# Automatic belt tensioner for car engines

**What and why**
- A smooth pulley on a sprung arm that presses on the back of the accessory belt, keeps it tight as it stretches, and damps its shaking.
- For garages that replace worn tensioners. Sold with its mounting bolt.

**Volume and price**
- 100,000 a year; middle price, cost matters.
- We make spare parts for cars. Our moulds and dies open in one line, without side slides. No hand fitting or shimming at assembly.

**It must fit**
- Engine: flat face, one M11 x 1.5 hole, 22 mm deep, tightened to 50 N m, at least 15 mm of thread engaged. A locating hole, 9.2 mm wide and 6 mm deep, lies 21.5 mm from it.
- Belt: six ribs, 21.4 mm wide, middle 78 mm (± 0.5) from the engine face. Its path needs a 70 mm pulley. The belt may wander 2 mm either way.
- Held back, the pulley lies opposite the locating hole. It tightens the belt anticlockwise, seen from the front.
- Nothing farther than 100 mm from the bolt's axis.

**Performance**
- Pulley centre moves at least 40 mm from the held-back position.
- Belt tension 220 to 400 N at mid-travel with 120 degrees of wrap, whether the belt is tightening or slackening.
- Pulley speed up to 14,000 rpm.
- At most 1 kg with the bolt.

**Fitting**
- Arrives with the arm held back; the fitter frees it by hand once the belt is on, and can hold it back again later.
- Wound with a T60 six-lobe key, entering at least 8 mm, with at most 150 N on a 400 mm wrench.

**Environment and safety**
- -40 to 120 °C, spray and road salt; no servicing.
- If the belt breaks, the arm must stop by itself and the unit must stay whole.

---

## What the belt asks of the arm

With 120° of wrap, the belt pushes on the pulley with 2 × sin 60° = 1.73 times its tension. The 220 to 400 N window is therefore 380 to 690 N at the pulley. Friction in the pivot is wanted as damping, but it widens the band: the spring's torque is helped by it one way and robbed by it the other.

The other loads are the fitter's 150 N × 0.4 m = 60 N m, and about 23 kN of clamping from the bolt (50 N m / (0.2 × 11 mm)).

## How long an arm

The bolt lies on the pivot, since the engine offers one thread. The pulley runs in front of it and must leave room for a wrench.

| Arm | Gap from bolt axis to pulley | Travel over 49° | Reach | Verdict |
|---|---|---|---|---|
| 45 mm | 10 mm, covers the 24 mm bolt flange | 37 mm | 80 mm | no access, too little travel |
| **50 mm** | 15 mm | 41.5 mm | 85 mm | chosen |
| 55 mm | 20 mm | 45.6 mm | 90 mm | slackening belt keeps 210 N, 10 N too little |
| 65 mm | 30 mm | 54 mm | just over 100 mm | no room, 30 % more torque for the same tension |

## One spring for torque, thrust and damping

| Choice | Options | Result |
|---|---|---|
| Spring | compression spring beside the pivot, 30 mm lever | 26 N m needs 870 N, two more joints and room outside the hub |
| | **torsion spring round the pivot** | uses the space between engine and arm |
| Friction | flat disc, 25 mm mean radius, under 520 N | 0.15 × 520 × 0.025 = 2 N m; leaves play in the pivot |
| | **15° cone under the same 520 N** | 520 / sin 15° × 0.15 × 0.019 m = about 6 N m; takes up play and wear |

The torsion spring is also squeezed along its axis, so it pushes the arm forward onto a fixed cone. No second spring is needed and nothing is shimmed.

The belt pulls about 16 mm in front of a taper 44 mm long. The reactions add up to 1.72 times the pull, and tan 15° turns them into a backward push. The arm would lift off at 520 / (1.72 × 0.268) = about 1,130 N. Even at the wound stop, with friction added, the belt pushes with only (37.6 + 6) / 0.050 = about 870 N.

## Wire at its limit

The spring has 4.22 turns of 6.5 mm chrome-silicon wire on a 55 mm mean diameter. Its rate is E d⁴ / (64 D n) = 0.43 N m a degree.

| Place | Wound by | Torque | Bending |
|---|---|---|---|
| Wound stop, -5° | 87° | 37.6 N m | 1,395 MPa |
| Held back, 0° | 82° | 35.4 N m | 1,315 MPa |
| Mid-travel, 22° | 60° | 26 N m | 960 MPa |
| Free stop, 49° | 33° | 14 N m | 530 MPa |

The wire has 1,900 MPa. On the shelf it stands at 0.69 of that, and I hold 0.7 as the limit for a spring that may wait for years. At the wound stop curvature raises the stress inside the coil by a tenth, to about 1,530 MPa, so the spring is preset.

A 6 mm wire would see 1,770 MPa at the wound stop. A 7 mm wire of the same rate needs 5.7 turns and, with the same gaps, 56 mm of height. The belt's plane leaves only 63 mm from engine face to arm face, and both seats must fit in that too.

Squeezed by 20 mm at 26 N/mm, the spring gives the 520 N.

## Stops and a pin that holds itself

A finger on the base reaches forward outside the coils, between two lugs of the arm. One lug stops the winding; the other stops the arm when the belt is off, with 14 N m still in the spring. Lugs and finger overlap by 6.5 mm along the axis.

A 5 mm pin through an ear of the arm bears on the finger's flank. The held-back torque presses it there with 35.4 / 0.0367 = 965 N, so friction keeps it in. The position is 5° short of the wound stop: winding a little further frees the pin for the fingers.

## Keeping the bolt's force off the moving arm

Bolt flange, steel washer, cone, base hub and engine form one stack; the arm and bushing turn outside it. The cone's shoulder bears on the hub over 234 mm², at about 98 MPa. A380 yields at about 160 MPa but creeps when hot, so the clamping left after long running at 120 °C has to be tested before release. A spigot, 0.05 mm tight and staked, holds the unit together until it is bolted down. A 9 mm peg sets the angle.

## Pieces

The steel and plastic pieces and the bearing take about 450 g. That leaves 550 g for three castings, which in iron would weigh nearly 1 kg; hence aluminium.

| Piece | Material | Process and what it asks |
|---|---|---|
| Base | aluminium A380 | die cast, pull along the pivot; face, bore and seat cut in one set-up |
| Arm | aluminium A380 | die cast, cored from behind; bearing stub turned and tapped |
| Pivot cone | aluminium A380 | die cast, the taper being its own draft; spigot and shoulder turned |
| Spring | spring steel, chrome-silicon | coiled, shot peened, preset, zinc flake; hooks bent to R 10 |
| Bushing | PA6, lubricated grade | moulded; even wall, keys along the pull |
| Pulley | PA6-GF30 | moulded round the bearing; parted at the tread's front edge, so no seam under the belt |
| Dust cap | PA6-GF30 | moulded; barbs outside the rim, so no slides |
| Centre and clamp washers | steel C45 | stamped, zinc plated |
| Lock pin | steel C45 | cut from bar, pointed, hardened, blackened |
| Mounting bolt | 23MnB4, class 8.8 | cold headed, thread rolled, zinc flake |
| Bearing 6203, with low-friction seals rated for 14,000 rpm; button-head screw M10 x 25 | | bought |

## Putting a wound spring together

1. Spring onto the base, arm onto the spring, bushing into the arm.
2. Wind the arm by just over 33°, which takes it past the free stop. The free spring holds it 20 mm high, so its lug passes over the finger. Press it down.
3. Press the cone in and stake it from behind. Lay in the washer and stake three tabs over it.
4. Fit pulley with bearing, clamp washer and screw (thread locker, 30 N m), then the cap.
5. Wind up and push the pin in. Pack with the mounting bolt.

## Check against the brief

| Target | Verdict |
|---|---|
| Engine interface, 15 mm of thread | met: 18.5 mm stands out, 17.5 mm of it full thread; the peg, 9 mm wide and 5 mm high, enters the 9.2 x 6 mm hole |
| Pulley opposite the locating hole, tightening anticlockwise | met: 180° from the peg when held back, and the spring turns it anticlockwise |
| 70 mm pulley, belt plane 78 mm | met: 70 mm at mid-width, 78.25 mm |
| Belt wander 2 mm | not shown: 2.3 mm at the worse edge, with the belt at 77.5 mm, but closing the play takes 0.1 mm of it, and wear of the bushing moves the pulley forward by 3.9 times its depth. Wear and the taper's tolerances have to be added up; if they take over 0.2 mm, the tread must be wider |
| Within 100 mm of the axis | met: 85 mm |
| Travel 40 mm | met: 41.5 mm |
| Tension 220 to 400 N both ways | not shown: 32 / (1.73 × 0.050) = 370 N tightening, 20 / (1.73 × 0.050) = 231 N slackening, as long as friction stays below 7 N m; at 24.5°, halfway from the held-back position, below 5.8 N m. Friction and the spring's loss of torque in the heat are still to be measured |
| 14,000 rpm | to be tested: rubbing seals often limit a 6203 to about 12,000 rpm, so the bearing is ordered with low-friction seals rated for 14,000 rpm, to be agreed with the supplier; they may keep out less spray |
| 1 kg | met: 820 g |
| T60 key, 8 mm | met: it enters 8.8 mm, of which the first 1.6 mm is partly lead-in |
| 150 N on the wrench | met: (37.6 + 6) / 0.4 = 109 N; 120 N if the handle points back across the pivot, which shortens the lever by 36 mm |
| Held back and freed by hand | met by the pin, once the key takes the load off it; its pull is to be tested |
| -40 to 120 °C, salt, no servicing | to be tested; the open spring relies on its coat, the bearing on its faster seals |
| Belt breaks | **missed**: the arm stops, but the finger may crack if it snaps back, and the unit would not stay whole. Before release, the finger and the lug that meets it there must be made strong enough to take the blow |
| No side slides, no hand fitting | met: every die and mould opens along the pivot's or pulley's axis, and the thrust takes up the play |
| Price at 100,000 a year | not costed; to be done before the dies are ordered |

**Weak spots**
- The slackening tension has little margin. A 55 mm arm would need 1 N m more at mid-travel; more winding would take the shelf stress above 0.7, and half a turn more would take 4 mm of height from the castings. The arm is therefore 50 mm long, which leaves the wrench only 3 mm beside the bolt's flange. Above 7 N m of friction at 22°, or 5.8 N m at 24.5°, the slackening belt still falls below 220 N, so the friction must be measured before the arm's die is cut, and the spring squeezed less if it is too high.
- Friction is the least certain figure. Plain dry PA6 may double it to 12 N m, and the slackening tension would fall to about 160 N. The grade must hold 0.15.
- Near the free stop the slackening belt keeps only about 90 N.
- The thrust depends on the spring's free length, 61 mm, which the coiler must set and check.
- The bearing sits 1.75 mm behind the tread's middle, to leave room for the screw's head under the cap.

**Open point: the model that follows doesn't have this yet**
- Stronger finger and lug: they hold up the release, and the dies of arm and base with it. If the belt breaks with the arm near 0°, the spring puts about (24.7 - 6) N m × 0.855 rad = 16 J into the blow. The force this gives at the stop, and the sections of finger and lug that bear it, have to be worked out and then proved by letting the arm snap back.

design.py (build123d, millimetres) builds the pieces and their assembly, and ends with product, the parts list, where each made piece names the folder of its shop programs. Its other words: bodies: what moves as one, the first standing still; joins: how the copies of a body hold; joints: a tree, each at 0 in the pose drawn; after: joints that move first; holds_by: the pair that keeps a setting, or hand, or load; lifted: off the floor for this move; stops: copies that meet at the end of a range; springs: their two ends; order: each copy with the way it comes from, and how far; show: about six seconds of the product at work; comes_out: pulls right out; beside: lies by the product; part_of: the larger machine; yearly: how many are made in a year; spec: the ratings, loads, sizes and flows of such a product.

FILE: design.py
"""Automatic belt tensioner with an open torsion spring, wound up and pinned, and its mounting bolt."""
from math import asin, cos, degrees, radians, sin, tan

from build123d import *


# The pivot is the z axis, the arm's face is z = 0, the engine lies below, and the arm points to -x.
draft_a, edge_r, play = 1.5, 0.7, 0.03

# Pivot cone, friction bushing and centre washer
cone_r, dish_r, dish_depth, ledge_r, ledge_z = 24.75, 20.25, 8, 17, -10.5
cone_angle, cone_end, sleeve_end = 15, -46, -44.5
bolt_hole, throat_z = 11.8, -24
tube_r, cone_cells, cone_floor = 10, 6, -29
spigot_d, spigot_tight, spigot_end = 17, 0.05, -60  # pressed into the base
stakes, stake_z, stake_w, stake_reach, stake_dent = 3, -58, 5, 0.8, 1.3  # and staked behind it
notch_a, notch_w, notch_r, notch_depth = 35, 7, 22.5, 5.5
mark_a, mark_d, plate_a, plate_span, mark_depth = -24, 3.6, -62, 22, 0.2
tabs, tab_a, tab_w, tab_h, tab_reach = 3, 18, 2.5, 0.7, 1.1
bush_wall, bush_top, slit_a, slit_w = 1.5, -0.5, 77, 2
keys, key_a, key_w, key_r, key_z = 6, 27, 2.5, 25.9, -11
bore_r = cone_r + play + bush_wall  # the spring's thrust closes this play
washer_d, washer_hole, washer_t, washer_z = 31, 12.5, 3, -14.5

# Spring: left-handed, both ends hooked outward, its first turn under the arm's rim.
# 26 N a mm wedge the arm on the cone with 520 N, which takes up play and wear and gives about 6 N m of friction.
wire_d, coil_r, pitch, leg_z = 6.5, 27.5, 8.2, -17
whole_turns, front_leg_a, rear_leg_a, hook_r, leg = 4, 1.5, 111.5, 10, 3
spring_wound, spring_squeezed = 82, 20  # degrees and mm from free to pinned
hook_a = degrees(asin(hook_r / (coil_r + hook_r)))
wrap = whole_turns * 360 + rear_leg_a - front_leg_a - 2 * hook_a
rear_leg_z, leg_tip_r = leg_z - pitch * wrap / 360, hook_r / tan(radians(hook_a)) + leg
spring_free = leg_z - rear_leg_z + wire_d + spring_squeezed  # its free length
guide_r = coil_r - wire_d / 2 - 0.25  # collars that centre the end coils
clear_r = coil_r * wrap / (wrap - spring_wound) + wire_d / 2 + 0.6  # walls stand clear of the unwound coils
front_end = Pos(0, 0, leg_z) * Rot(0, 0, front_leg_a + hook_a) * Rot(180, 0, 0)
rear_end = Pos(0, 0, rear_leg_z) * Rot(0, 0, rear_leg_a - hook_a)

# Arm; its outline is given at the parting
arm_length, arm_parting, hub_r, end_r, lug_r, rim_end, rim_lip = 50, -6.5, 33, 11.5, 38.8, -22.5, 1.2
lug_a, free_lug_a, wound_lug_a, wound_lug_z, stop_draft = -9.5, 30.3, 107, -18, 5
track_r, track_off, track_a, track_z = 31.8, 0.7, 43, -12.5
wound_stop, free_stop = -5, 49  # the arm's travel from the pinned place, anticlockwise
beam_end, arm_wall, cells, cell_a, cell_step, cell_in, cell_out = -13, 4, 11, 120, 30, 26.4, 30.4
boss_at, boss_r, boss_h, gusset = (0, -36), 12.2, 2.5, [(0, 0), (-32.5, -20.9), (-7.3, -44.2)]
socket_a, socket_b, lobe_r, socket_depth = 13.45, 9.6, 2.4, 8.8  # ISO 10664 six-lobe socket No. 60, for a T60 key
ear_a, ear_at, ear_r, ear_face, ear_end = 74.5, 36.7, 6, -5, -14.5
pad_at, pad_a, marks_at, marks_a = 32.5, 7, 34, 145.5
pin_d, pin_length, pin_chamfer, pin_hole = 5, 70, 0.3, 5.3
stub, flank_a = Vector(-arm_length, 0), 90 + degrees(asin((hub_r - end_r) / arm_length))

# Base
flange_r, flange_z, flange_edge, ramp_r, base_parting, foot_a, facet_a = 33.6, -54.5, -58.4, 30, -55.3, 43, 59
finger_in, finger_out, finger_tip, finger_step, finger_a, step_r = 34.5, 39.8, -16, -30.5, 51.5, 2.4
mount_z, back_r, brace_a, brace_top, seat_r, base_cells, core_a = -63, 30.8, 68, -19, 13.5, 6, (145, 340)
peg_at, peg_d, peg_h, hollow_r, relief_in, relief_out = (21.5, 0), 9, 5, 10.5, 15, 28

# Pulley, bearing and cap
pulley_d, pulley_w, pulley_z, rim_t, ribs, rib_t, rib_a, rib_knee = 70, 27.5, 1.5, 2.2, 27, 1.2, 10, 28
tread_draft = 0.5  # the tread widens to the front, against the pulley's lean under the belt
bearing_bore, bearing_d, bearing_w, ring_d = 17, 40, 12, 24.4  # ball bearing 6203
bearing_z, web_t, lip, hub_t = 7.5, 2, 2, 3
belt_z, web_z = pulley_z + pulley_w / 2, bearing_z + bearing_w / 2
screw_d, screw_pitch, screw_length, screw_head_d, screw_head_h = 10, 1.5, 25, 17.5, 5.5  # ISO 7380
stub_d = bearing_bore - 0.01  # g6, as the inner ring stands still
stub_top, shoulder_d, nose_r, thread_end = bearing_z + bearing_w - 0.5, 23, 13.5, -2
clamp_d, clamp_hole, clamp_t = 23, 10.5, 2
cap_d, cap_z, cap_wall, cap_lip, dome_foot, dome_top, dome_h, gate_d, pip_d = 51.5, 26.5, 1.5, 4, 20, 13.8, 3.2, 6, 1.2
collar_r = bearing_d / 2 + 1  # the hub's bore, which centres the cap
catches, catch_w, catch_t, barb, barb_h = 3, 3.1, 1.2, 0.8, 3  # the cap's legs, which hook behind the web
catch_bent = 0.2  # seated, the legs stay bent by this
catch_a, catch_r, catch_z = rib_a - 180 / ribs, cap_d / 2 + 0.1, web_z - web_t / 2 + catch_bent - cap_z

# Mounting bolt M11 x 1.5
bolt_d, bolt_pitch, bolt_length, bolt_thread = 11, 1.5, 70, 30
bolt_af, bolt_head, bolt_flange, bolt_rim, bolt_collar = 16, 10, 24, 1.4, 2.2


def polar(r, angle, z=0):
    return Vector(r * cos(radians(angle)), r * sin(radians(angle)), z)


def on_cone(r, z):
    """The point at z of the pivot's taper that has radius r at the arm's face."""
    return r + z * tan(radians(cone_angle)), z


def outline(*corners):
    """A polygon; a third number rounds that corner."""
    with BuildSketch() as plan:
        Polygon(*[c[:2] for c in corners], align=None)
        for x, y, radius in (c for c in corners if len(c) == 3):
            fillet(plan.vertices().sort_by_distance((x, y))[0], radius)
    return plan.sketch


def sector(inner, outer, start, end, corner=0):
    with BuildSketch() as plan:
        with BuildLine():
            a = CenterArc((0, 0), outer, start, end - start)
            b = CenterArc((0, 0), inner, start, end - start)
            Line(a @ 1, b @ 1)
            Line(b @ 0, a @ 0)
        make_face()
        if corner:
            fillet(plan.vertices(), corner)
    return plan.sketch


def turned(*corners):
    """A solid of revolution about z, from (r, z) corners."""
    with BuildPart() as body:
        with BuildSketch(Plane.XZ):
            add(outline(*corners))
        revolve(axis=Axis.Z)
    return body.part


def taper(r, low, high):
    return turned((0, low), on_cone(r, low), on_cone(r, high), (0, high))


def drafted(plan, start, end, angle=draft_a, rounded=0):
    """A plan drawn along z from start to end, narrowing by the draft; its far edge may be rounded."""
    with BuildPart() as body:
        extrude(plan, abs(end - start), dir=(0, 0, 1))
        draft(body.faces().filter_by(Plane.XY, reverse=True), Plane.XY, angle)
        if rounded:
            fillet(body.edges().group_by(Axis.Z)[-1], rounded)
        if end < start:
            mirror(about=Plane.XY, mode=Mode.REPLACE)
    return Pos(0, 0, start) * body.part


def ring(outer, inner, height):
    with BuildPart() as body:
        with BuildSketch():
            Circle(outer / 2)
            Circle(inner / 2, mode=Mode.SUBTRACT)
        extrude(amount=height)
    return body.part


def make_spring():
    with BuildPart() as spring:
        with BuildLine():
            coil = Helix(pitch, leg_z - rear_leg_z, coil_r, lefthand=True)
            hook = TangentArc(coil @ 0, polar(leg_tip_r - leg, hook_a), tangent=-(coil % 0))
            tip = Line(hook @ 1, hook @ 1 + (hook % 1) * leg)
            add([rear_end.inverse() * front_end * edge for edge in (hook, tip)])
        with BuildSketch(Plane(tip @ 1, z_dir=tip % 1)):
            Circle(wire_d / 2)
        sweep()
    return spring.part


def spring_seat():
    """The room that leaves a ramp with a low lip under the spring's end coil."""
    inner, floor, top = guide_r - 2, -wire_d / 2, pitch
    with BuildPart() as room:
        with BuildLine():
            Helix(pitch, pitch * 0.9, coil_r, lefthand=True)
        with BuildSketch(Plane.XZ):
            add(outline((inner, floor), (clear_r - 2.3, floor), (clear_r - 1.3, floor + rim_lip), (clear_r + 0.3, floor + rim_lip, 0.8),
                        (clear_r + 0.6, top), (inner, top)))
        sweep(is_frenet=True)
    return room.part


def hook_bed():
    """The room for the spring's hook. It leaves the anchor a nose that fills the hook, with a fillet at its root."""
    top, inner, outer = finger_tip + 1 - rear_leg_z, guide_r - 4, finger_out + 8
    half = wire_d / 2 + top * tan(radians(draft_a))
    knee = (coil_r + half, (hook_r - half) * tan(radians(45 - hook_a / 2)))
    corners = (Vector(knee) + polar(outer - coil_r, hook_a), polar(outer, 50), polar(inner, 50), Vector(inner, -7), Vector(knee[0], -7))
    return drafted(outline((*knee, hook_r - half), *[(c.X, c.Y, 4) for c in corners]), top, -wire_d / 2 - 0.2, rounded=2.5)


def finger():
    """The base's wall over the coils: it anchors the spring, stops the arm both ways and takes the lock pin."""
    toe, knee, end_a = polar(flange_r, foot_a), polar(finger_out, facet_a), rear_leg_a + 4
    corners = (toe * 2 - knee, knee * 2 - toe, polar(finger_out + 2, end_a - 11), polar(ramp_r, end_a + 24))
    wedge = outline((0, 0), *[(c.X, c.Y) for c in corners])
    foot = wedge & Face(Wire.make_circle(finger_out))
    shelf, lead = [((z - arm_parting) * tan(radians(draft_a)), z) for z in (finger_step, finger_tip - 0.7)]
    top, heel = [((track_z - z) * tan(radians(stop_draft)), z) for z in (0, rear_leg_z)]
    with BuildPart() as wall:
        add(drafted(sector(finger_in, finger_out, finger_a, end_a, 2.2), base_parting, finger_tip, 1.2, 1.1))
        # brace on its inside, flared at the root
        add(drafted(sector(clear_r, finger_out - 2, brace_a, end_a - 0.5, 2.2), base_parting, brace_top, 1.2, 1.1))
        add(drafted(sector(clear_r - 2, finger_out - 0.5, finger_a - 2, end_a, 3), base_parting, flange_z + 2.8, 35))
        # its corner and its foot run out into the flange
        add(drafted(foot, base_parting, flange_z, 1.2))
        add(drafted(wedge, base_parting, 0, 1.2), mode=Mode.INTERSECT)
        add(drafted(foot, base_parting, mount_z + 1, 30))
        # both flanks lie flat on the arm's lugs; the pin's flank runs round into the sloping shoulder
        with BuildSketch(Plane.YZ.rotated((0, 0, free_lug_a + free_stop))):
            add(outline((5, finger_tip + 3), (-23, finger_tip + 3), (-23, -48), (-8, finger_step, 4), (*shelf, step_r), (*lead, 1.5)))
        extrude(amount=finger_out + 5, mode=Mode.SUBTRACT)
        with BuildSketch(Plane.YZ.rotated((0, 0, wound_lug_a + wound_stop))):
            add(outline(top, heel, (10, rear_leg_z), (10, 0)))
        extrude(amount=finger_out + 5, mode=Mode.SUBTRACT)
        add(turned((finger_out + 2, finger_step - 4.5), (finger_out - 0.6, finger_step - 3),  # step across its back
                   (finger_out - 0.95, finger_tip), (finger_out + 2, finger_tip)), mode=Mode.SUBTRACT)
    return wall.part


def make_base(bored=True):
    bore = spigot_d / 2
    with BuildPart() as base:
        # flange with the spring's ramp, and the finger
        add(turned((0, mount_z), (back_r, mount_z), (flange_r - 0.1, flange_edge), (flange_r, base_parting),
                   (flange_r - 0.1, flange_z, edge_r), (ramp_r + 0.3, flange_z, 1), (ramp_r, cone_end - 0.5), (0, cone_end - 0.5)))
        add(rear_end * spring_seat(), mode=Mode.SUBTRACT)
        add(finger())
        add(rear_end * hook_bed(), mode=Mode.SUBTRACT)
        # collar inside the coils, tied by ribs to the hub on which the cone stands
        add(turned((0, flange_edge), (guide_r + 0.15, flange_edge), (guide_r - 0.15, cone_end - 0.2, edge_r),
                   (seat_r - 0.3, cone_end - 0.2), (seat_r - 0.5, cone_end), (0, cone_end)))
        with PolarLocations(0, base_cells, 180 / base_cells):
            add(drafted(sector(seat_r, guide_r - 3, 4, 360 / base_cells - 4, 2), cone_end, flange_z - 2.5, 3, 1.2), mode=Mode.SUBTRACT)
        # pocket under the ramp, room for the stakes, relief of the mounting face, locating peg, and the gate's pad
        add(drafted(sector(guide_r - 1.3, relief_out - 1.5, *core_a, 1.7), mount_z, flange_z - 1, 3, 1), mode=Mode.SUBTRACT)
        add(turned((0, mount_z), (hollow_r, mount_z), (hollow_r - 0.3, stake_z, 0.5), (0, stake_z)), mode=Mode.SUBTRACT)
        add(turned((relief_in, mount_z), (relief_out, mount_z), (relief_out - 1, mount_z + 1, 1),
                   (relief_in + 1, mount_z + 1, 1)), mode=Mode.SUBTRACT)
        with Locations((*peg_at, mount_z)):
            add(turned((0, -peg_h), (peg_d / 2 - 0.25, -peg_h, 1), (peg_d / 2, 0.5, 1), (peg_d / 2 + 1, 1.5), (0, 1.5)))
        with Locations((0, 0.7 - flange_r, base_parting - 0.8)):
            Box(10, 2, 1.6)
        if bored:  # the spigot's seat with its lead-in
            add(turned((0, stake_z), (bore, stake_z), (bore, cone_end - 0.4), (bore + 0.4, cone_end), (0, cone_end)), mode=Mode.SUBTRACT)
    return base.part


def hub_plan():
    """The arm's hub with its large lug, which is the spring's anchor and the free stop."""
    with BuildSketch() as plan:
        Circle(hub_r)
        add(sector(cone_r, lug_r, lug_a, free_lug_a))
        fillet(plan.vertices(), 1.2)
    return plan.sketch


def beam_plan(inset=0):
    root, end = hub_r - inset, end_r - inset
    with BuildSketch() as plan:
        Polygon(polar(root, flank_a), stub + polar(end, flank_a), stub + polar(end, -flank_a), polar(root, -flank_a), align=None)
        with Locations(stub):
            Circle(nose_r - inset)
        fillet(plan.vertices().filter_by(lambda corner: abs(corner.Y) > 1 and corner.X < -hub_r), 5)
    return plan.sketch


def face_plan():
    with BuildSketch() as plan:
        add([hub_plan(), beam_plan(), outline(*gusset)])
        with Locations(boss_at):
            Circle(boss_r)
        corners = (*gusset[1:], Vector(boss_at) + (boss_r, 0))
        fillet([plan.vertices().sort_by_distance(corner)[0] for corner in corners], 5)
    return plan.sketch


def ear_plan():
    side = [(track_r - 6, 13), (track_r - 2.6, 13), (track_r + 0.2, ear_r + 1, 5)]
    return Rot(0, 0, ear_a) * outline(*[(x, -y, *r) for x, y, *r in side], (ear_at + 27.5, 0, ear_r), *side[::-1])


def socket_plan(gap):
    with BuildSketch() as plan:
        Circle(socket_a / 2 + gap)
        with PolarLocations(socket_b / 2 + lobe_r, 6, 30):
            Circle(lobe_r - gap, mode=Mode.SUBTRACT)
        fillet(plan.vertices(), 1.5)
    return plan.sketch


def track():
    """The shallow recess in the hub in which the ear stands."""
    wall, mouth = [Pos(track_off, 0) * sector(r, ear_at + 2 * ear_r, track_a, wound_lug_a + 1, 1.2) for r in (track_r, track_r - 0.4)]
    return drafted(wall, 0, track_z) + drafted(mouth, 0, -edge_r, 40)


def wound_lug_plan():
    root, crest = hub_r - 3, lug_r - 0.5
    return Rot(0, 0, wound_lug_a) * outline((root, 0), (crest, 0, 1), (crest, 2.2, 1.8), (hub_r + 1.4, 7.5, 2), (root, 10.5))


def wound_lug():
    """The small stop lug, which rises from the beam's flank and reaches past the finger's tip."""
    with BuildPart() as lug:
        add([drafted(wound_lug_plan(), track_z, -1), drafted(wound_lug_plan(), track_z, rim_end, stop_draft)])
        with BuildSketch(Plane.XZ.rotated((0, 0, flank_a))):
            Polygon((hub_r - 0.5, 0), (lug_r, wound_lug_z), (lug_r, 0), align=None)
        extrude(amount=hub_r, both=True, mode=Mode.SUBTRACT)
    return lug.part


def bush_keys():
    """The tapered ribs that wedge in the arm's grooves, so that the bushing turns with it."""
    side = key_w / 2
    with BuildPart() as body:
        with PolarLocations(0, keys, key_a):
            add(drafted(outline((dish_r, -side), (key_r, -side), (key_r, side), (dish_r, side)), bush_top, key_z, 3))
    return body.part


def arm_cores():
    """The pockets that keep the walls of beam and hub even; those behind the socket end a wall short of it."""
    with BuildSketch() as beam:
        add(beam_plan(arm_wall))
        Circle(hub_r + 0.5, mode=Mode.SUBTRACT)
        with Locations(stub):
            Circle(nose_r - 2, mode=Mode.SUBTRACT)
            Rectangle(arm_length, arm_wall - 1, mode=Mode.SUBTRACT)
        fillet(beam.vertices(), 1.6)
    with BuildSketch() as hub:
        with PolarLocations(0, cells, cell_a, cells * cell_step):
            add(sector(cell_in, cell_out, 1, cell_step - 7, 1.7))
    cores = [drafted(face, beam_end, -arm_wall, 3, edge_r) for face in beam.faces()]
    for face in hub.faces():
        front = boss_h - socket_depth if face.distance_to(boss_at) < boss_r else -0.5
        cores.append(drafted(face, rim_end, front - arm_wall, 2, edge_r))
    return cores


def arm_body():
    """What stays as cast of the arm."""
    with BuildPart() as arm:
        # rim with both lugs, the spring's ramp and the bed of its hook
        add([drafted(hub_plan(), arm_parting, rim_end, rounded=edge_r), wound_lug()])
        add(front_end * spring_seat(), mode=Mode.SUBTRACT)
        add(front_end * hook_bed(), mode=Mode.SUBTRACT)
        # face, beam and ejector pads
        add(drafted(face_plan(), arm_parting, 0, rounded=edge_r))
        add(drafted(hub_plan() + beam_plan(), arm_parting, beam_end, rounded=edge_r))
        with Locations(polar(pad_at, pad_a)):
            add(turned((0, 0), (3.8, 0), (3.1, 0.5), (0, 0.5)))
        with Locations(polar(marks_at, marks_a), polar(marks_at, -marks_a)):
            add(turned((0, 0), (2.5, 0), (2.3, 0.2), (0, 0.2)))
        # boss, and the release socket with its lead-in
        with Locations(boss_at):
            back = boss_h - socket_depth - 2.7
            add(turned((0, back), (boss_r - 3, back, 2), (boss_r - 0.2, back + 4), (boss_r - 0.4, boss_h, edge_r), (0, boss_h)))
            add(Pos(-1, 3) * turned((0, 0), (boss_r - 0.7, 0), (boss_r - 3.5, 1.7), (0, 1.7)))  # blend into the face
            add(drafted(socket_plan(0.25), boss_h, boss_h - socket_depth), mode=Mode.SUBTRACT)
            add(turned((0, boss_h - 4), (socket_a / 2 + 1.6, boss_h), (0, boss_h)), mode=Mode.SUBTRACT)
        # ear with the lock pin's hole
        add(track(), mode=Mode.SUBTRACT)
        add([drafted(ear_plan(), track_z, z, rounded=edge_r) for z in (ear_face, ear_end)])
        with Locations(polar(ear_at, ear_a)):
            add(turned((0, ear_end), (pin_hole / 2 + 0.07, ear_end), (pin_hole / 2, track_z), (pin_hole / 2 + 0.2, ear_face),
                       (0, ear_face)), mode=Mode.SUBTRACT)
        # sleeve inside the coils, pockets, and the tapered bore with key grooves
        add(turned((0, beam_end), (0, sleeve_end), (*on_cone(bore_r + 3, sleeve_end), 1), (guide_r - 0.1, rim_end - 0.5, 3),
                   (guide_r + 0.1, leg_z + 1, 3), (guide_r + 2.5, beam_end)))
        add(turned((0, sleeve_end), on_cone(bore_r, sleeve_end), (bore_r, 0), (bore_r + 0.2, boss_h), (0, boss_h)),
            mode=Mode.SUBTRACT)
        add([*arm_cores(), bush_keys()], mode=Mode.SUBTRACT)
        # the bearing's shoulder, cored from behind, and the pad at which the gate is trimmed
        with Locations(stub):
            add(turned((0, -1), (shoulder_d / 2 + 0.3, -1), (shoulder_d / 2, bearing_z), (0, bearing_z)))
            add(turned((0, beam_end), (screw_d / 2 + 2.2, beam_end), (screw_d / 2 + 1.5, thread_end, 1), (0, thread_end)),
                mode=Mode.SUBTRACT)
            with Locations((0.7 - nose_r, 0, arm_parting)):
                Box(2, 7, 2.4)
    return arm.part


def make_arm():
    r = stub_d / 2
    with BuildPart() as arm:
        add(arm_body())
        with Locations(stub):  # seat of the 6203's inner ring, tapped M10
            add(turned((0, 0), (r + 1, bearing_z), (r, bearing_z, 0.4), (r, stub_top - 0.5), (r - 0.5, stub_top), (0, stub_top)))
            Cylinder(screw_d / 2, 2 * stub_top, mode=Mode.SUBTRACT)
    return arm.part


def make_bushing():
    side = slit_w / 2
    with BuildPart() as bushing:
        add([taper(bore_r, sleeve_end, bush_top), bush_keys()])
        add(taper(cone_r + play, sleeve_end, bush_top), mode=Mode.SUBTRACT)
        with PolarLocations(0, 1, slit_a):
            add(drafted(outline((0, -side), (hub_r, -side), (hub_r, side), (0, side)), cone_end, 0, 0.6), mode=Mode.SUBTRACT)
    return bushing.part

def make_pivot_cone(staked=True):
    recess_r, side, outward = washer_d / 2 + 0.35, notch_w / 2, (Align.MIN, Align.CENTER, Align.MIN)
    spigot, hole, stake_h = (spigot_d + spigot_tight) / 2, bolt_hole / 2, (stake_z - spigot_end) / 2
    notch = outline((recess_r, -side), (notch_r, -side, 1.2), (notch_r, side, 1.2), (recess_r, side))
    with BuildPart() as cone:
        # spigot with its lead-in, shoulder, taper, dish, the washer's seat and the bolt's hole
        add(turned((hole + 0.55, spigot_end), (spigot - 0.3, spigot_end), (spigot, spigot_end + 1), (spigot, cone_end, 0.4),
                   on_cone(cone_r, cone_end), (cone_r, 0), (dish_r, 0, 0.5), (dish_r - 1.8, -dish_depth), (ledge_r, ledge_z),
                   (recess_r + 0.2, ledge_z), (recess_r, washer_z, 0.3), (hole + 1.2, washer_z), (hole + 0.85, throat_z),
                   (hole + 0.6, throat_z - 0.3), (hole, cone_end)))
        with PolarLocations(0, cone_cells):  # pockets under the washer
            add(drafted(sector(tube_r, recess_r - 1, 8, 360 / cone_cells - 8, 2), washer_z, cone_floor, 2.5, 1), mode=Mode.SUBTRACT)
        with PolarLocations(0, 2, notch_a):
            add(drafted(notch, 0, -notch_depth, 5), mode=Mode.SUBTRACT)
        # marks of the die in its face
        with PolarLocations((dish_r + cone_r + 0.4) / 2, 2, mark_a):
            Cylinder(mark_d / 2, 2 * mark_depth, mode=Mode.SUBTRACT)
        extrude(sector(dish_r + 0.9, cone_r - 0.6, plate_a, plate_a + plate_span), mark_depth, both=True, mode=Mode.SUBTRACT)
        if staked:
            # dents in the ledge push tabs over the washer
            with Locations((0, 0, washer_z + washer_t)), PolarLocations(recess_r - tab_reach, tabs, tab_a):
                Box(tab_reach + 0.5, tab_w, tab_h, align=outward)
                with Locations((0, 0, tab_h)):
                    Box(tab_reach + 1.2, tab_w, 1, align=outward, mode=Mode.SUBTRACT)
            # dents in the spigot's end push tabs behind the base
            with Locations((0, 0, spigot_end)), PolarLocations(spigot - stake_dent, stakes):
                Box(stake_dent + stake_reach, stake_w, stake_h, align=outward, mode=Mode.SUBTRACT)
                with Locations((0, 0, stake_h)):
                    Box(stake_dent + stake_reach, stake_w, stake_h, align=outward)
    return cone.part


def make_centre_washer():
    return ring(washer_d, washer_hole, washer_t)


def make_clamp_washer():
    return ring(clamp_d, clamp_hole, clamp_t)


def make_inner_ring():
    return turned((bearing_bore / 2, 0, 0.6), (ring_d / 2, 0), (ring_d / 2, bearing_w), (bearing_bore / 2, bearing_w, 0.6))


def make_outer_ring():
    return ring(bearing_d, ring_d + 0.4, bearing_w)


def windows():
    """The holes in the pulley's web for the cap's legs."""
    with BuildSketch() as plan:
        Rectangle(catch_t + barb + 0.4, catch_w + 0.2, align=(Align.MAX, Align.CENTER))
        fillet(plan.vertices(), 0.2)
    with BuildPart() as holes:
        with PolarLocations(catch_r + 0.1, catches, catch_a):
            add(drafted(plan.sketch, web_z + web_t, web_z - web_t))
    return holes.part


def make_pulley():
    r, seat, front = pulley_d / 2, bearing_d / 2, pulley_z + pulley_w
    low, high, collar = bearing_z, bearing_z + bearing_w, cap_z - cap_wall
    rim, hub, slope = r - rim_t, seat + hub_t, pulley_w / 2 * tan(radians(tread_draft))
    with BuildSketch() as pocket:
        add(sector(hub + 0.2, rim, 0, 360 / ribs))
        with PolarLocations(0, 2, 0, 360 / ribs, endpoint=True):
            Rectangle(pulley_d, rib_t, mode=Mode.SUBTRACT)
        fillet(pocket.vertices(), 0.8)
    with BuildPart() as pulley:
        # rim with its plain tread, the ribs' outline, and the hub with lips over the 6203's outer ring and a collar to each side
        add(turned((r - slope, pulley_z), (r + slope, front, 0.4), (rim - 0.1, front), (rim - 0.2, front - 1), (rib_knee, high + lip, 6),
                   (hub, high + lip), (hub - 0.1, collar), (collar_r, collar), (collar_r - 0.1, high + lip, 0.5),
                   (seat - lip + 0.1, high + lip), (seat - lip, high), (seat, high), (seat, low), (seat - lip, low),
                   (seat - lip + 0.1, low - lip), (collar_r - 0.1, low - lip, 0.5), (collar_r, pulley_z), (hub - 0.1, pulley_z),
                   (hub, low - lip), (rib_knee, low - lip, 6), (rim - 0.2, pulley_z + 1), (rim - 0.1, pulley_z)))
        with PolarLocations(0, ribs, rib_a):
            add(drafted(pocket.sketch, front, web_z + web_t / 2, 0.8, 0.4), mode=Mode.SUBTRACT)
            add(drafted(pocket.sketch, pulley_z, web_z - web_t / 2, 0.8, 0.4), mode=Mode.SUBTRACT)
        add(windows(), mode=Mode.SUBTRACT)
    return pulley.part


def leg_prisms():
    """The tapered outlines of the cap's legs."""
    with BuildSketch() as plan:
        Rectangle(4, catch_w)
    with BuildPart() as prisms:
        with PolarLocations(catch_r, catches, catch_a):
            add(drafted(plan.sketch, -cap_lip, catch_z - barb_h, 1))
    return prisms.part


def make_dust_cap():
    r, under, back, tip = cap_d / 2, -cap_wall, catch_r - catch_t, catch_z - barb_h
    with BuildPart() as cap:
        # the barbs point outward, so that spinning holds them in; their 45 degree faces draw the cap down and let it be pried off
        add(turned((back - 0.2, -cap_lip), (r, -cap_lip), (catch_r, catch_z), (catch_r + barb, catch_z - barb),
                   (catch_r + barb, catch_z - barb - 0.3), (catch_r - 0.3, tip), (back + 0.1, tip)))
        add(leg_prisms(), mode=Mode.INTERSECT)
        add(turned((0, dome_h), (dome_top, dome_h), (dome_foot, 0), (r - 0.1, 0, 0.6), (r, -cap_lip), (back - 0.2, -cap_lip),
                   (back - 0.3, under, 0.5), (dome_foot - 0.3, under), (dome_top - 0.3, dome_h + under), (0, dome_h + under)))
        # spigot in the pulley's collar
        add(turned((collar_r - 1.2, under), (collar_r - 1.1, -cap_lip), (collar_r - 0.1, -cap_lip, 0.4), (collar_r - play, under)))
        # ring and dimple, with the gate's pip in it
        add(turned((0, dome_h - 0.1), (gate_d / 2 - 0.1, dome_h - 0.1), (gate_d / 2, dome_h), (0, dome_h)), mode=Mode.SUBTRACT)
        with Locations((0, 0, dome_h + 4)):
            Sphere(4.5, mode=Mode.SUBTRACT)
        add(turned((0, dome_h - 1), (pip_d / 2 + 0.1, dome_h - 1), (pip_d / 2, dome_h), (0, dome_h)))
    return cap.part


def make_pulley_bolt():
    r, rim = screw_d / 2, screw_head_d / 2
    with BuildPart() as bolt:
        add(turned((0, -screw_length), (r - 0.6, -screw_length), (r, 0.6 - screw_length), (r, 0), (rim, 0), (rim, 0.8),
                   (rim - 1.8, screw_head_h, 4), (0, screw_head_h)))
        with BuildSketch(Plane.XY.offset(screw_head_h)):
            RegularPolygon(3, 6, major_radius=False)
        extrude(amount=-3.5, mode=Mode.SUBTRACT)
    return bolt.part


def pin_outline():
    """Half section of the lock pin; its point clears the finger's round corner, so that its shank bears"""
    r = pin_d / 2
    return [(0, 0), (pin_chamfer, 0), (r, r, 1.5), (r, pin_length - pin_chamfer), (r - pin_chamfer, pin_length), (0, pin_length)]


def make_lock_pin():
    return turned(*pin_outline())


def bolt_outline(thread_d=bolt_d):
    """Half section of the mounting bolt: point, thread, shank, flange and dished head."""
    r, thread, flat, flange, run_out = bolt_d / 2, thread_d / 2, bolt_af / 2, bolt_flange / 2, bolt_thread - bolt_length
    return [(0, -bolt_length), (r - 1, -bolt_length), (thread, 1 - bolt_length), (thread, run_out), (r, run_out + 0.2),
            (r, 0, 0.6), (flange, 0, 0.3), (flange, bolt_rim, 0.3), (flat + 1.3, bolt_collar), (flat + 0.8, bolt_head - 1.5, 2),
            (flat - 0.2, bolt_head), (flat - 0.8, bolt_head), (flat - 1.1, bolt_head - 0.3), (0, bolt_head - 0.3)]


def make_mounting_bolt():
    with BuildPart() as bolt:
        add(turned(*bolt_outline()))
        with BuildSketch(Plane.XY.offset(bolt_collar)):
            Circle(bolt_flange / 2)
            RegularPolygon(bolt_af / 2, 6, major_radius=False, mode=Mode.SUBTRACT)
        extrude(amount=bolt_head, mode=Mode.SUBTRACT)
    return bolt.part


pose = Pos(0, 0, 46.93) * Rot(90 - 14.27, 0, 0) * Rot(0, 0, 16.18)
bolt_pose = Pos(-94.5, -60.5, bolt_flange / 2) * Rot(0, 0, 42.5) * Rot(90 - 5.4, 0, 0) * Rot(0, 0, 23)
at_stub = pose * Pos(stub)

if __name__ == "__main__":
    assembly = Compound(children=[
        pose * make_base(),  # Base-1
        pose * rear_end * make_spring(),  # Spring-1
        pose * make_arm(),  # Arm-1
        pose * make_bushing(),  # Bushing-1
        pose * make_pivot_cone(),  # Pivot cone-1
        pose * Pos(0, 0, washer_z) * make_centre_washer(),  # Centre washer-1
        at_stub * Pos(0, 0, bearing_z) * make_inner_ring(),  # Bearing inner ring-1
        at_stub * Pos(0, 0, bearing_z) * make_outer_ring(),  # Bearing outer ring-1
        at_stub * make_pulley(),  # Pulley-1
        at_stub * Pos(0, 0, bearing_z + bearing_w) * make_clamp_washer(),  # Clamp washer-1
        at_stub * Pos(0, 0, bearing_z + bearing_w + clamp_t) * make_pulley_bolt(),  # Pulley bolt-1
        at_stub * Pos(0, 0, cap_z) * make_dust_cap(),  # Dust cap-1
        pose * Pos(polar(ear_at, ear_a, finger_step)) * make_lock_pin(),  # Lock pin-1
        bolt_pose * make_mounting_bolt(),  # Mounting bolt-1
    ])


def placed(point):
    return (pose * Pos(point)).position


def made(folder, material, finish, **more):
    return {"folder": folder, "material": material, "finish": finish, **more}


def put(copy, travel):
    return {"put": [copy], "from": forward, "travel": travel}


forward, pin_drawn = Plane(pose).z_dir, ear_end - finger_step
product = {
    "name": "Automatic belt tensioner",
    "yearly": 100000,
    "pieces": {
        "Base": made("base", "aluminium A380", "cast aluminium"),
        "Arm": made("arm", "aluminium A380", "cast aluminium"),
        "Pivot cone": made("pivot_cone", "aluminium A380", "cast aluminium", set=True),
        "Spring": made("spring", "spring steel", "zinc steel"),  # chrome-silicon wire EN 10270-2 TDSiCrV, 1900 MPa
        "Bushing": made("bushing", "PA6", "black plastic"),
        "Centre washer": made("centre_washer", "steel C45", "zinc steel"),
        "Pulley": made("pulley", "PA6-GF30", "black plastic"),
        "Clamp washer": made("clamp_washer", "steel C45", "zinc steel"),
        "Dust cap": made("dust_cap", "PA6-GF30", "black plastic"),
        "Lock pin": made("lock_pin", "steel C45", "blackened steel"),
        "Mounting bolt": made("mounting_bolt", "bolt steel 23MnB4", "zinc steel"),
        "Bearing inner ring": {"bought": "BEARING 6203"},
        "Bearing outer ring": {"bought": "BEARING 6203"},  # with low-friction seals rated for 14,000 rpm
        "Pulley bolt": {"bought": f"ISO7380 M{screw_d}x{screw_length}", "finish": "zinc steel"},
    },
    "bodies": {
        "base": ["Base-1", "Pivot cone-1", "Centre washer-1"],
        "arm": ["Arm-1", "Bushing-1", "Bearing inner ring-1", "Clamp washer-1", "Pulley bolt-1"],
        "pulley": ["Pulley-1", "Bearing outer ring-1", "Dust cap-1"],
        "pin": ["Lock pin-1"],
    },
    "joins": [
        ["Pivot cone-1", "Base-1", "press"],
        ["Pivot cone-1", "Base-1", "stake"],
        ["Pivot cone-1", "Centre washer-1", "stake"],
        ["Pulley-1", "Bearing outer ring-1", "overmould"],
        ["Dust cap-1", "Pulley-1", "snap"],
        ["Pulley bolt-1", "Arm-1", "glue"],  # thread locker; the bolt is tightened to 30 N m
    ],
    "joints": [
        {"name": "swing", "type": "hinge", "on": "base", "moves": "arm", "at": placed((0, 0, 0)), "axis": forward,
         "range": [wound_stop, free_stop], "after": {"pin": pin_drawn}, "holds_by": "load", "lifted": True},
        {"name": "run", "type": "hinge", "on": "arm", "moves": "pulley", "at": placed(stub + (0, 0, belt_z)), "axis": forward},
        {"name": "pin", "type": "slide", "on": "arm", "moves": "pin", "at": placed(polar(ear_at, ear_a, ear_face)), "axis": forward,
         "range": [0, 30], "comes_out": True, "holds_by": ["Lock pin-1", "Base-1"]},
    ],
    "stops": [
        {"joint": "swing", "at": wound_stop, "between": ["Arm-1", "Base-1"]},
        {"joint": "swing", "at": free_stop, "between": ["Arm-1", "Base-1"]},
        {"joint": "pin", "at": 0, "between": ["Lock pin-1", "Base-1"]},
    ],
    "springs": [{"copy": "Spring-1", "from": ["base", placed(polar(leg_tip_r, rear_leg_a, rear_leg_z))],
                 "to": ["arm", placed(polar(leg_tip_r, front_leg_a, leg_z))]}],
    "order": [
        {"put": ["Base-1"]},
        put("Spring-1", 45),
        put("Arm-1", 35),  # its sleeve leads it into the free spring; it is wound up before the cone presses it down
        put("Bushing-1", 65),
        put("Pivot cone-1", 80),
        put("Centre washer-1", 40),
        # the pulley is moulded round the bearing, not pushed on
        {"group": "pulley", "steps": [{"put": ["Bearing inner ring-1", "Bearing outer ring-1"]}, put("Pulley-1", 25)]},
        put("@pulley", 25),
        put("Clamp washer-1", 15),
        put("Pulley bolt-1", 40),
        put("Dust cap-1", 15),
        put("Lock pin-1", 35),  # the arm is wound up to the pin only now
        {"put": ["Mounting bolt-1"], "from": [0, 0, 1], "travel": 30},
    ],
    "show": [
        {"move": {"swing": -3}, "seconds": 0.5},
        {"move": {"pin": pin_drawn}, "seconds": 0.7},
        {"move": {"swing": 30}, "seconds": 1.2},
        {"move": {"swing": 18, "run": 360}, "seconds": 0.8, "steady": True},
        {"move": {"swing": 28, "run": 720}, "seconds": 0.8, "steady": True},
        {"move": {"swing": 22, "run": 1080}, "seconds": 0.8, "steady": True},
        {"move": {"swing": 0}, "seconds": 0.8},
        {"move": {"pin": 0}, "seconds": 0.5},
    ],
    "beside": ["Mounting bolt-1"],  # as sold; in use it clamps washer, cone and base to the engine, tightened to 50 N m
    "part_of": "car engine",
    "spec": {
        "grams": 820,
        "work": [{"drive": "swing", "by": "spring", "out": "swing", "travel": free_stop - wound_stop}],
        "loads": [{"on": "Pulley-1", "newtons": 710, "way": Plane(pose).y_dir, "at": placed(stub + (0, -pulley_d / 2, belt_z))},
                  {"joint": "swing", "newton_metres": 60}],  # 150 N on a 400 mm wrench
    },
}
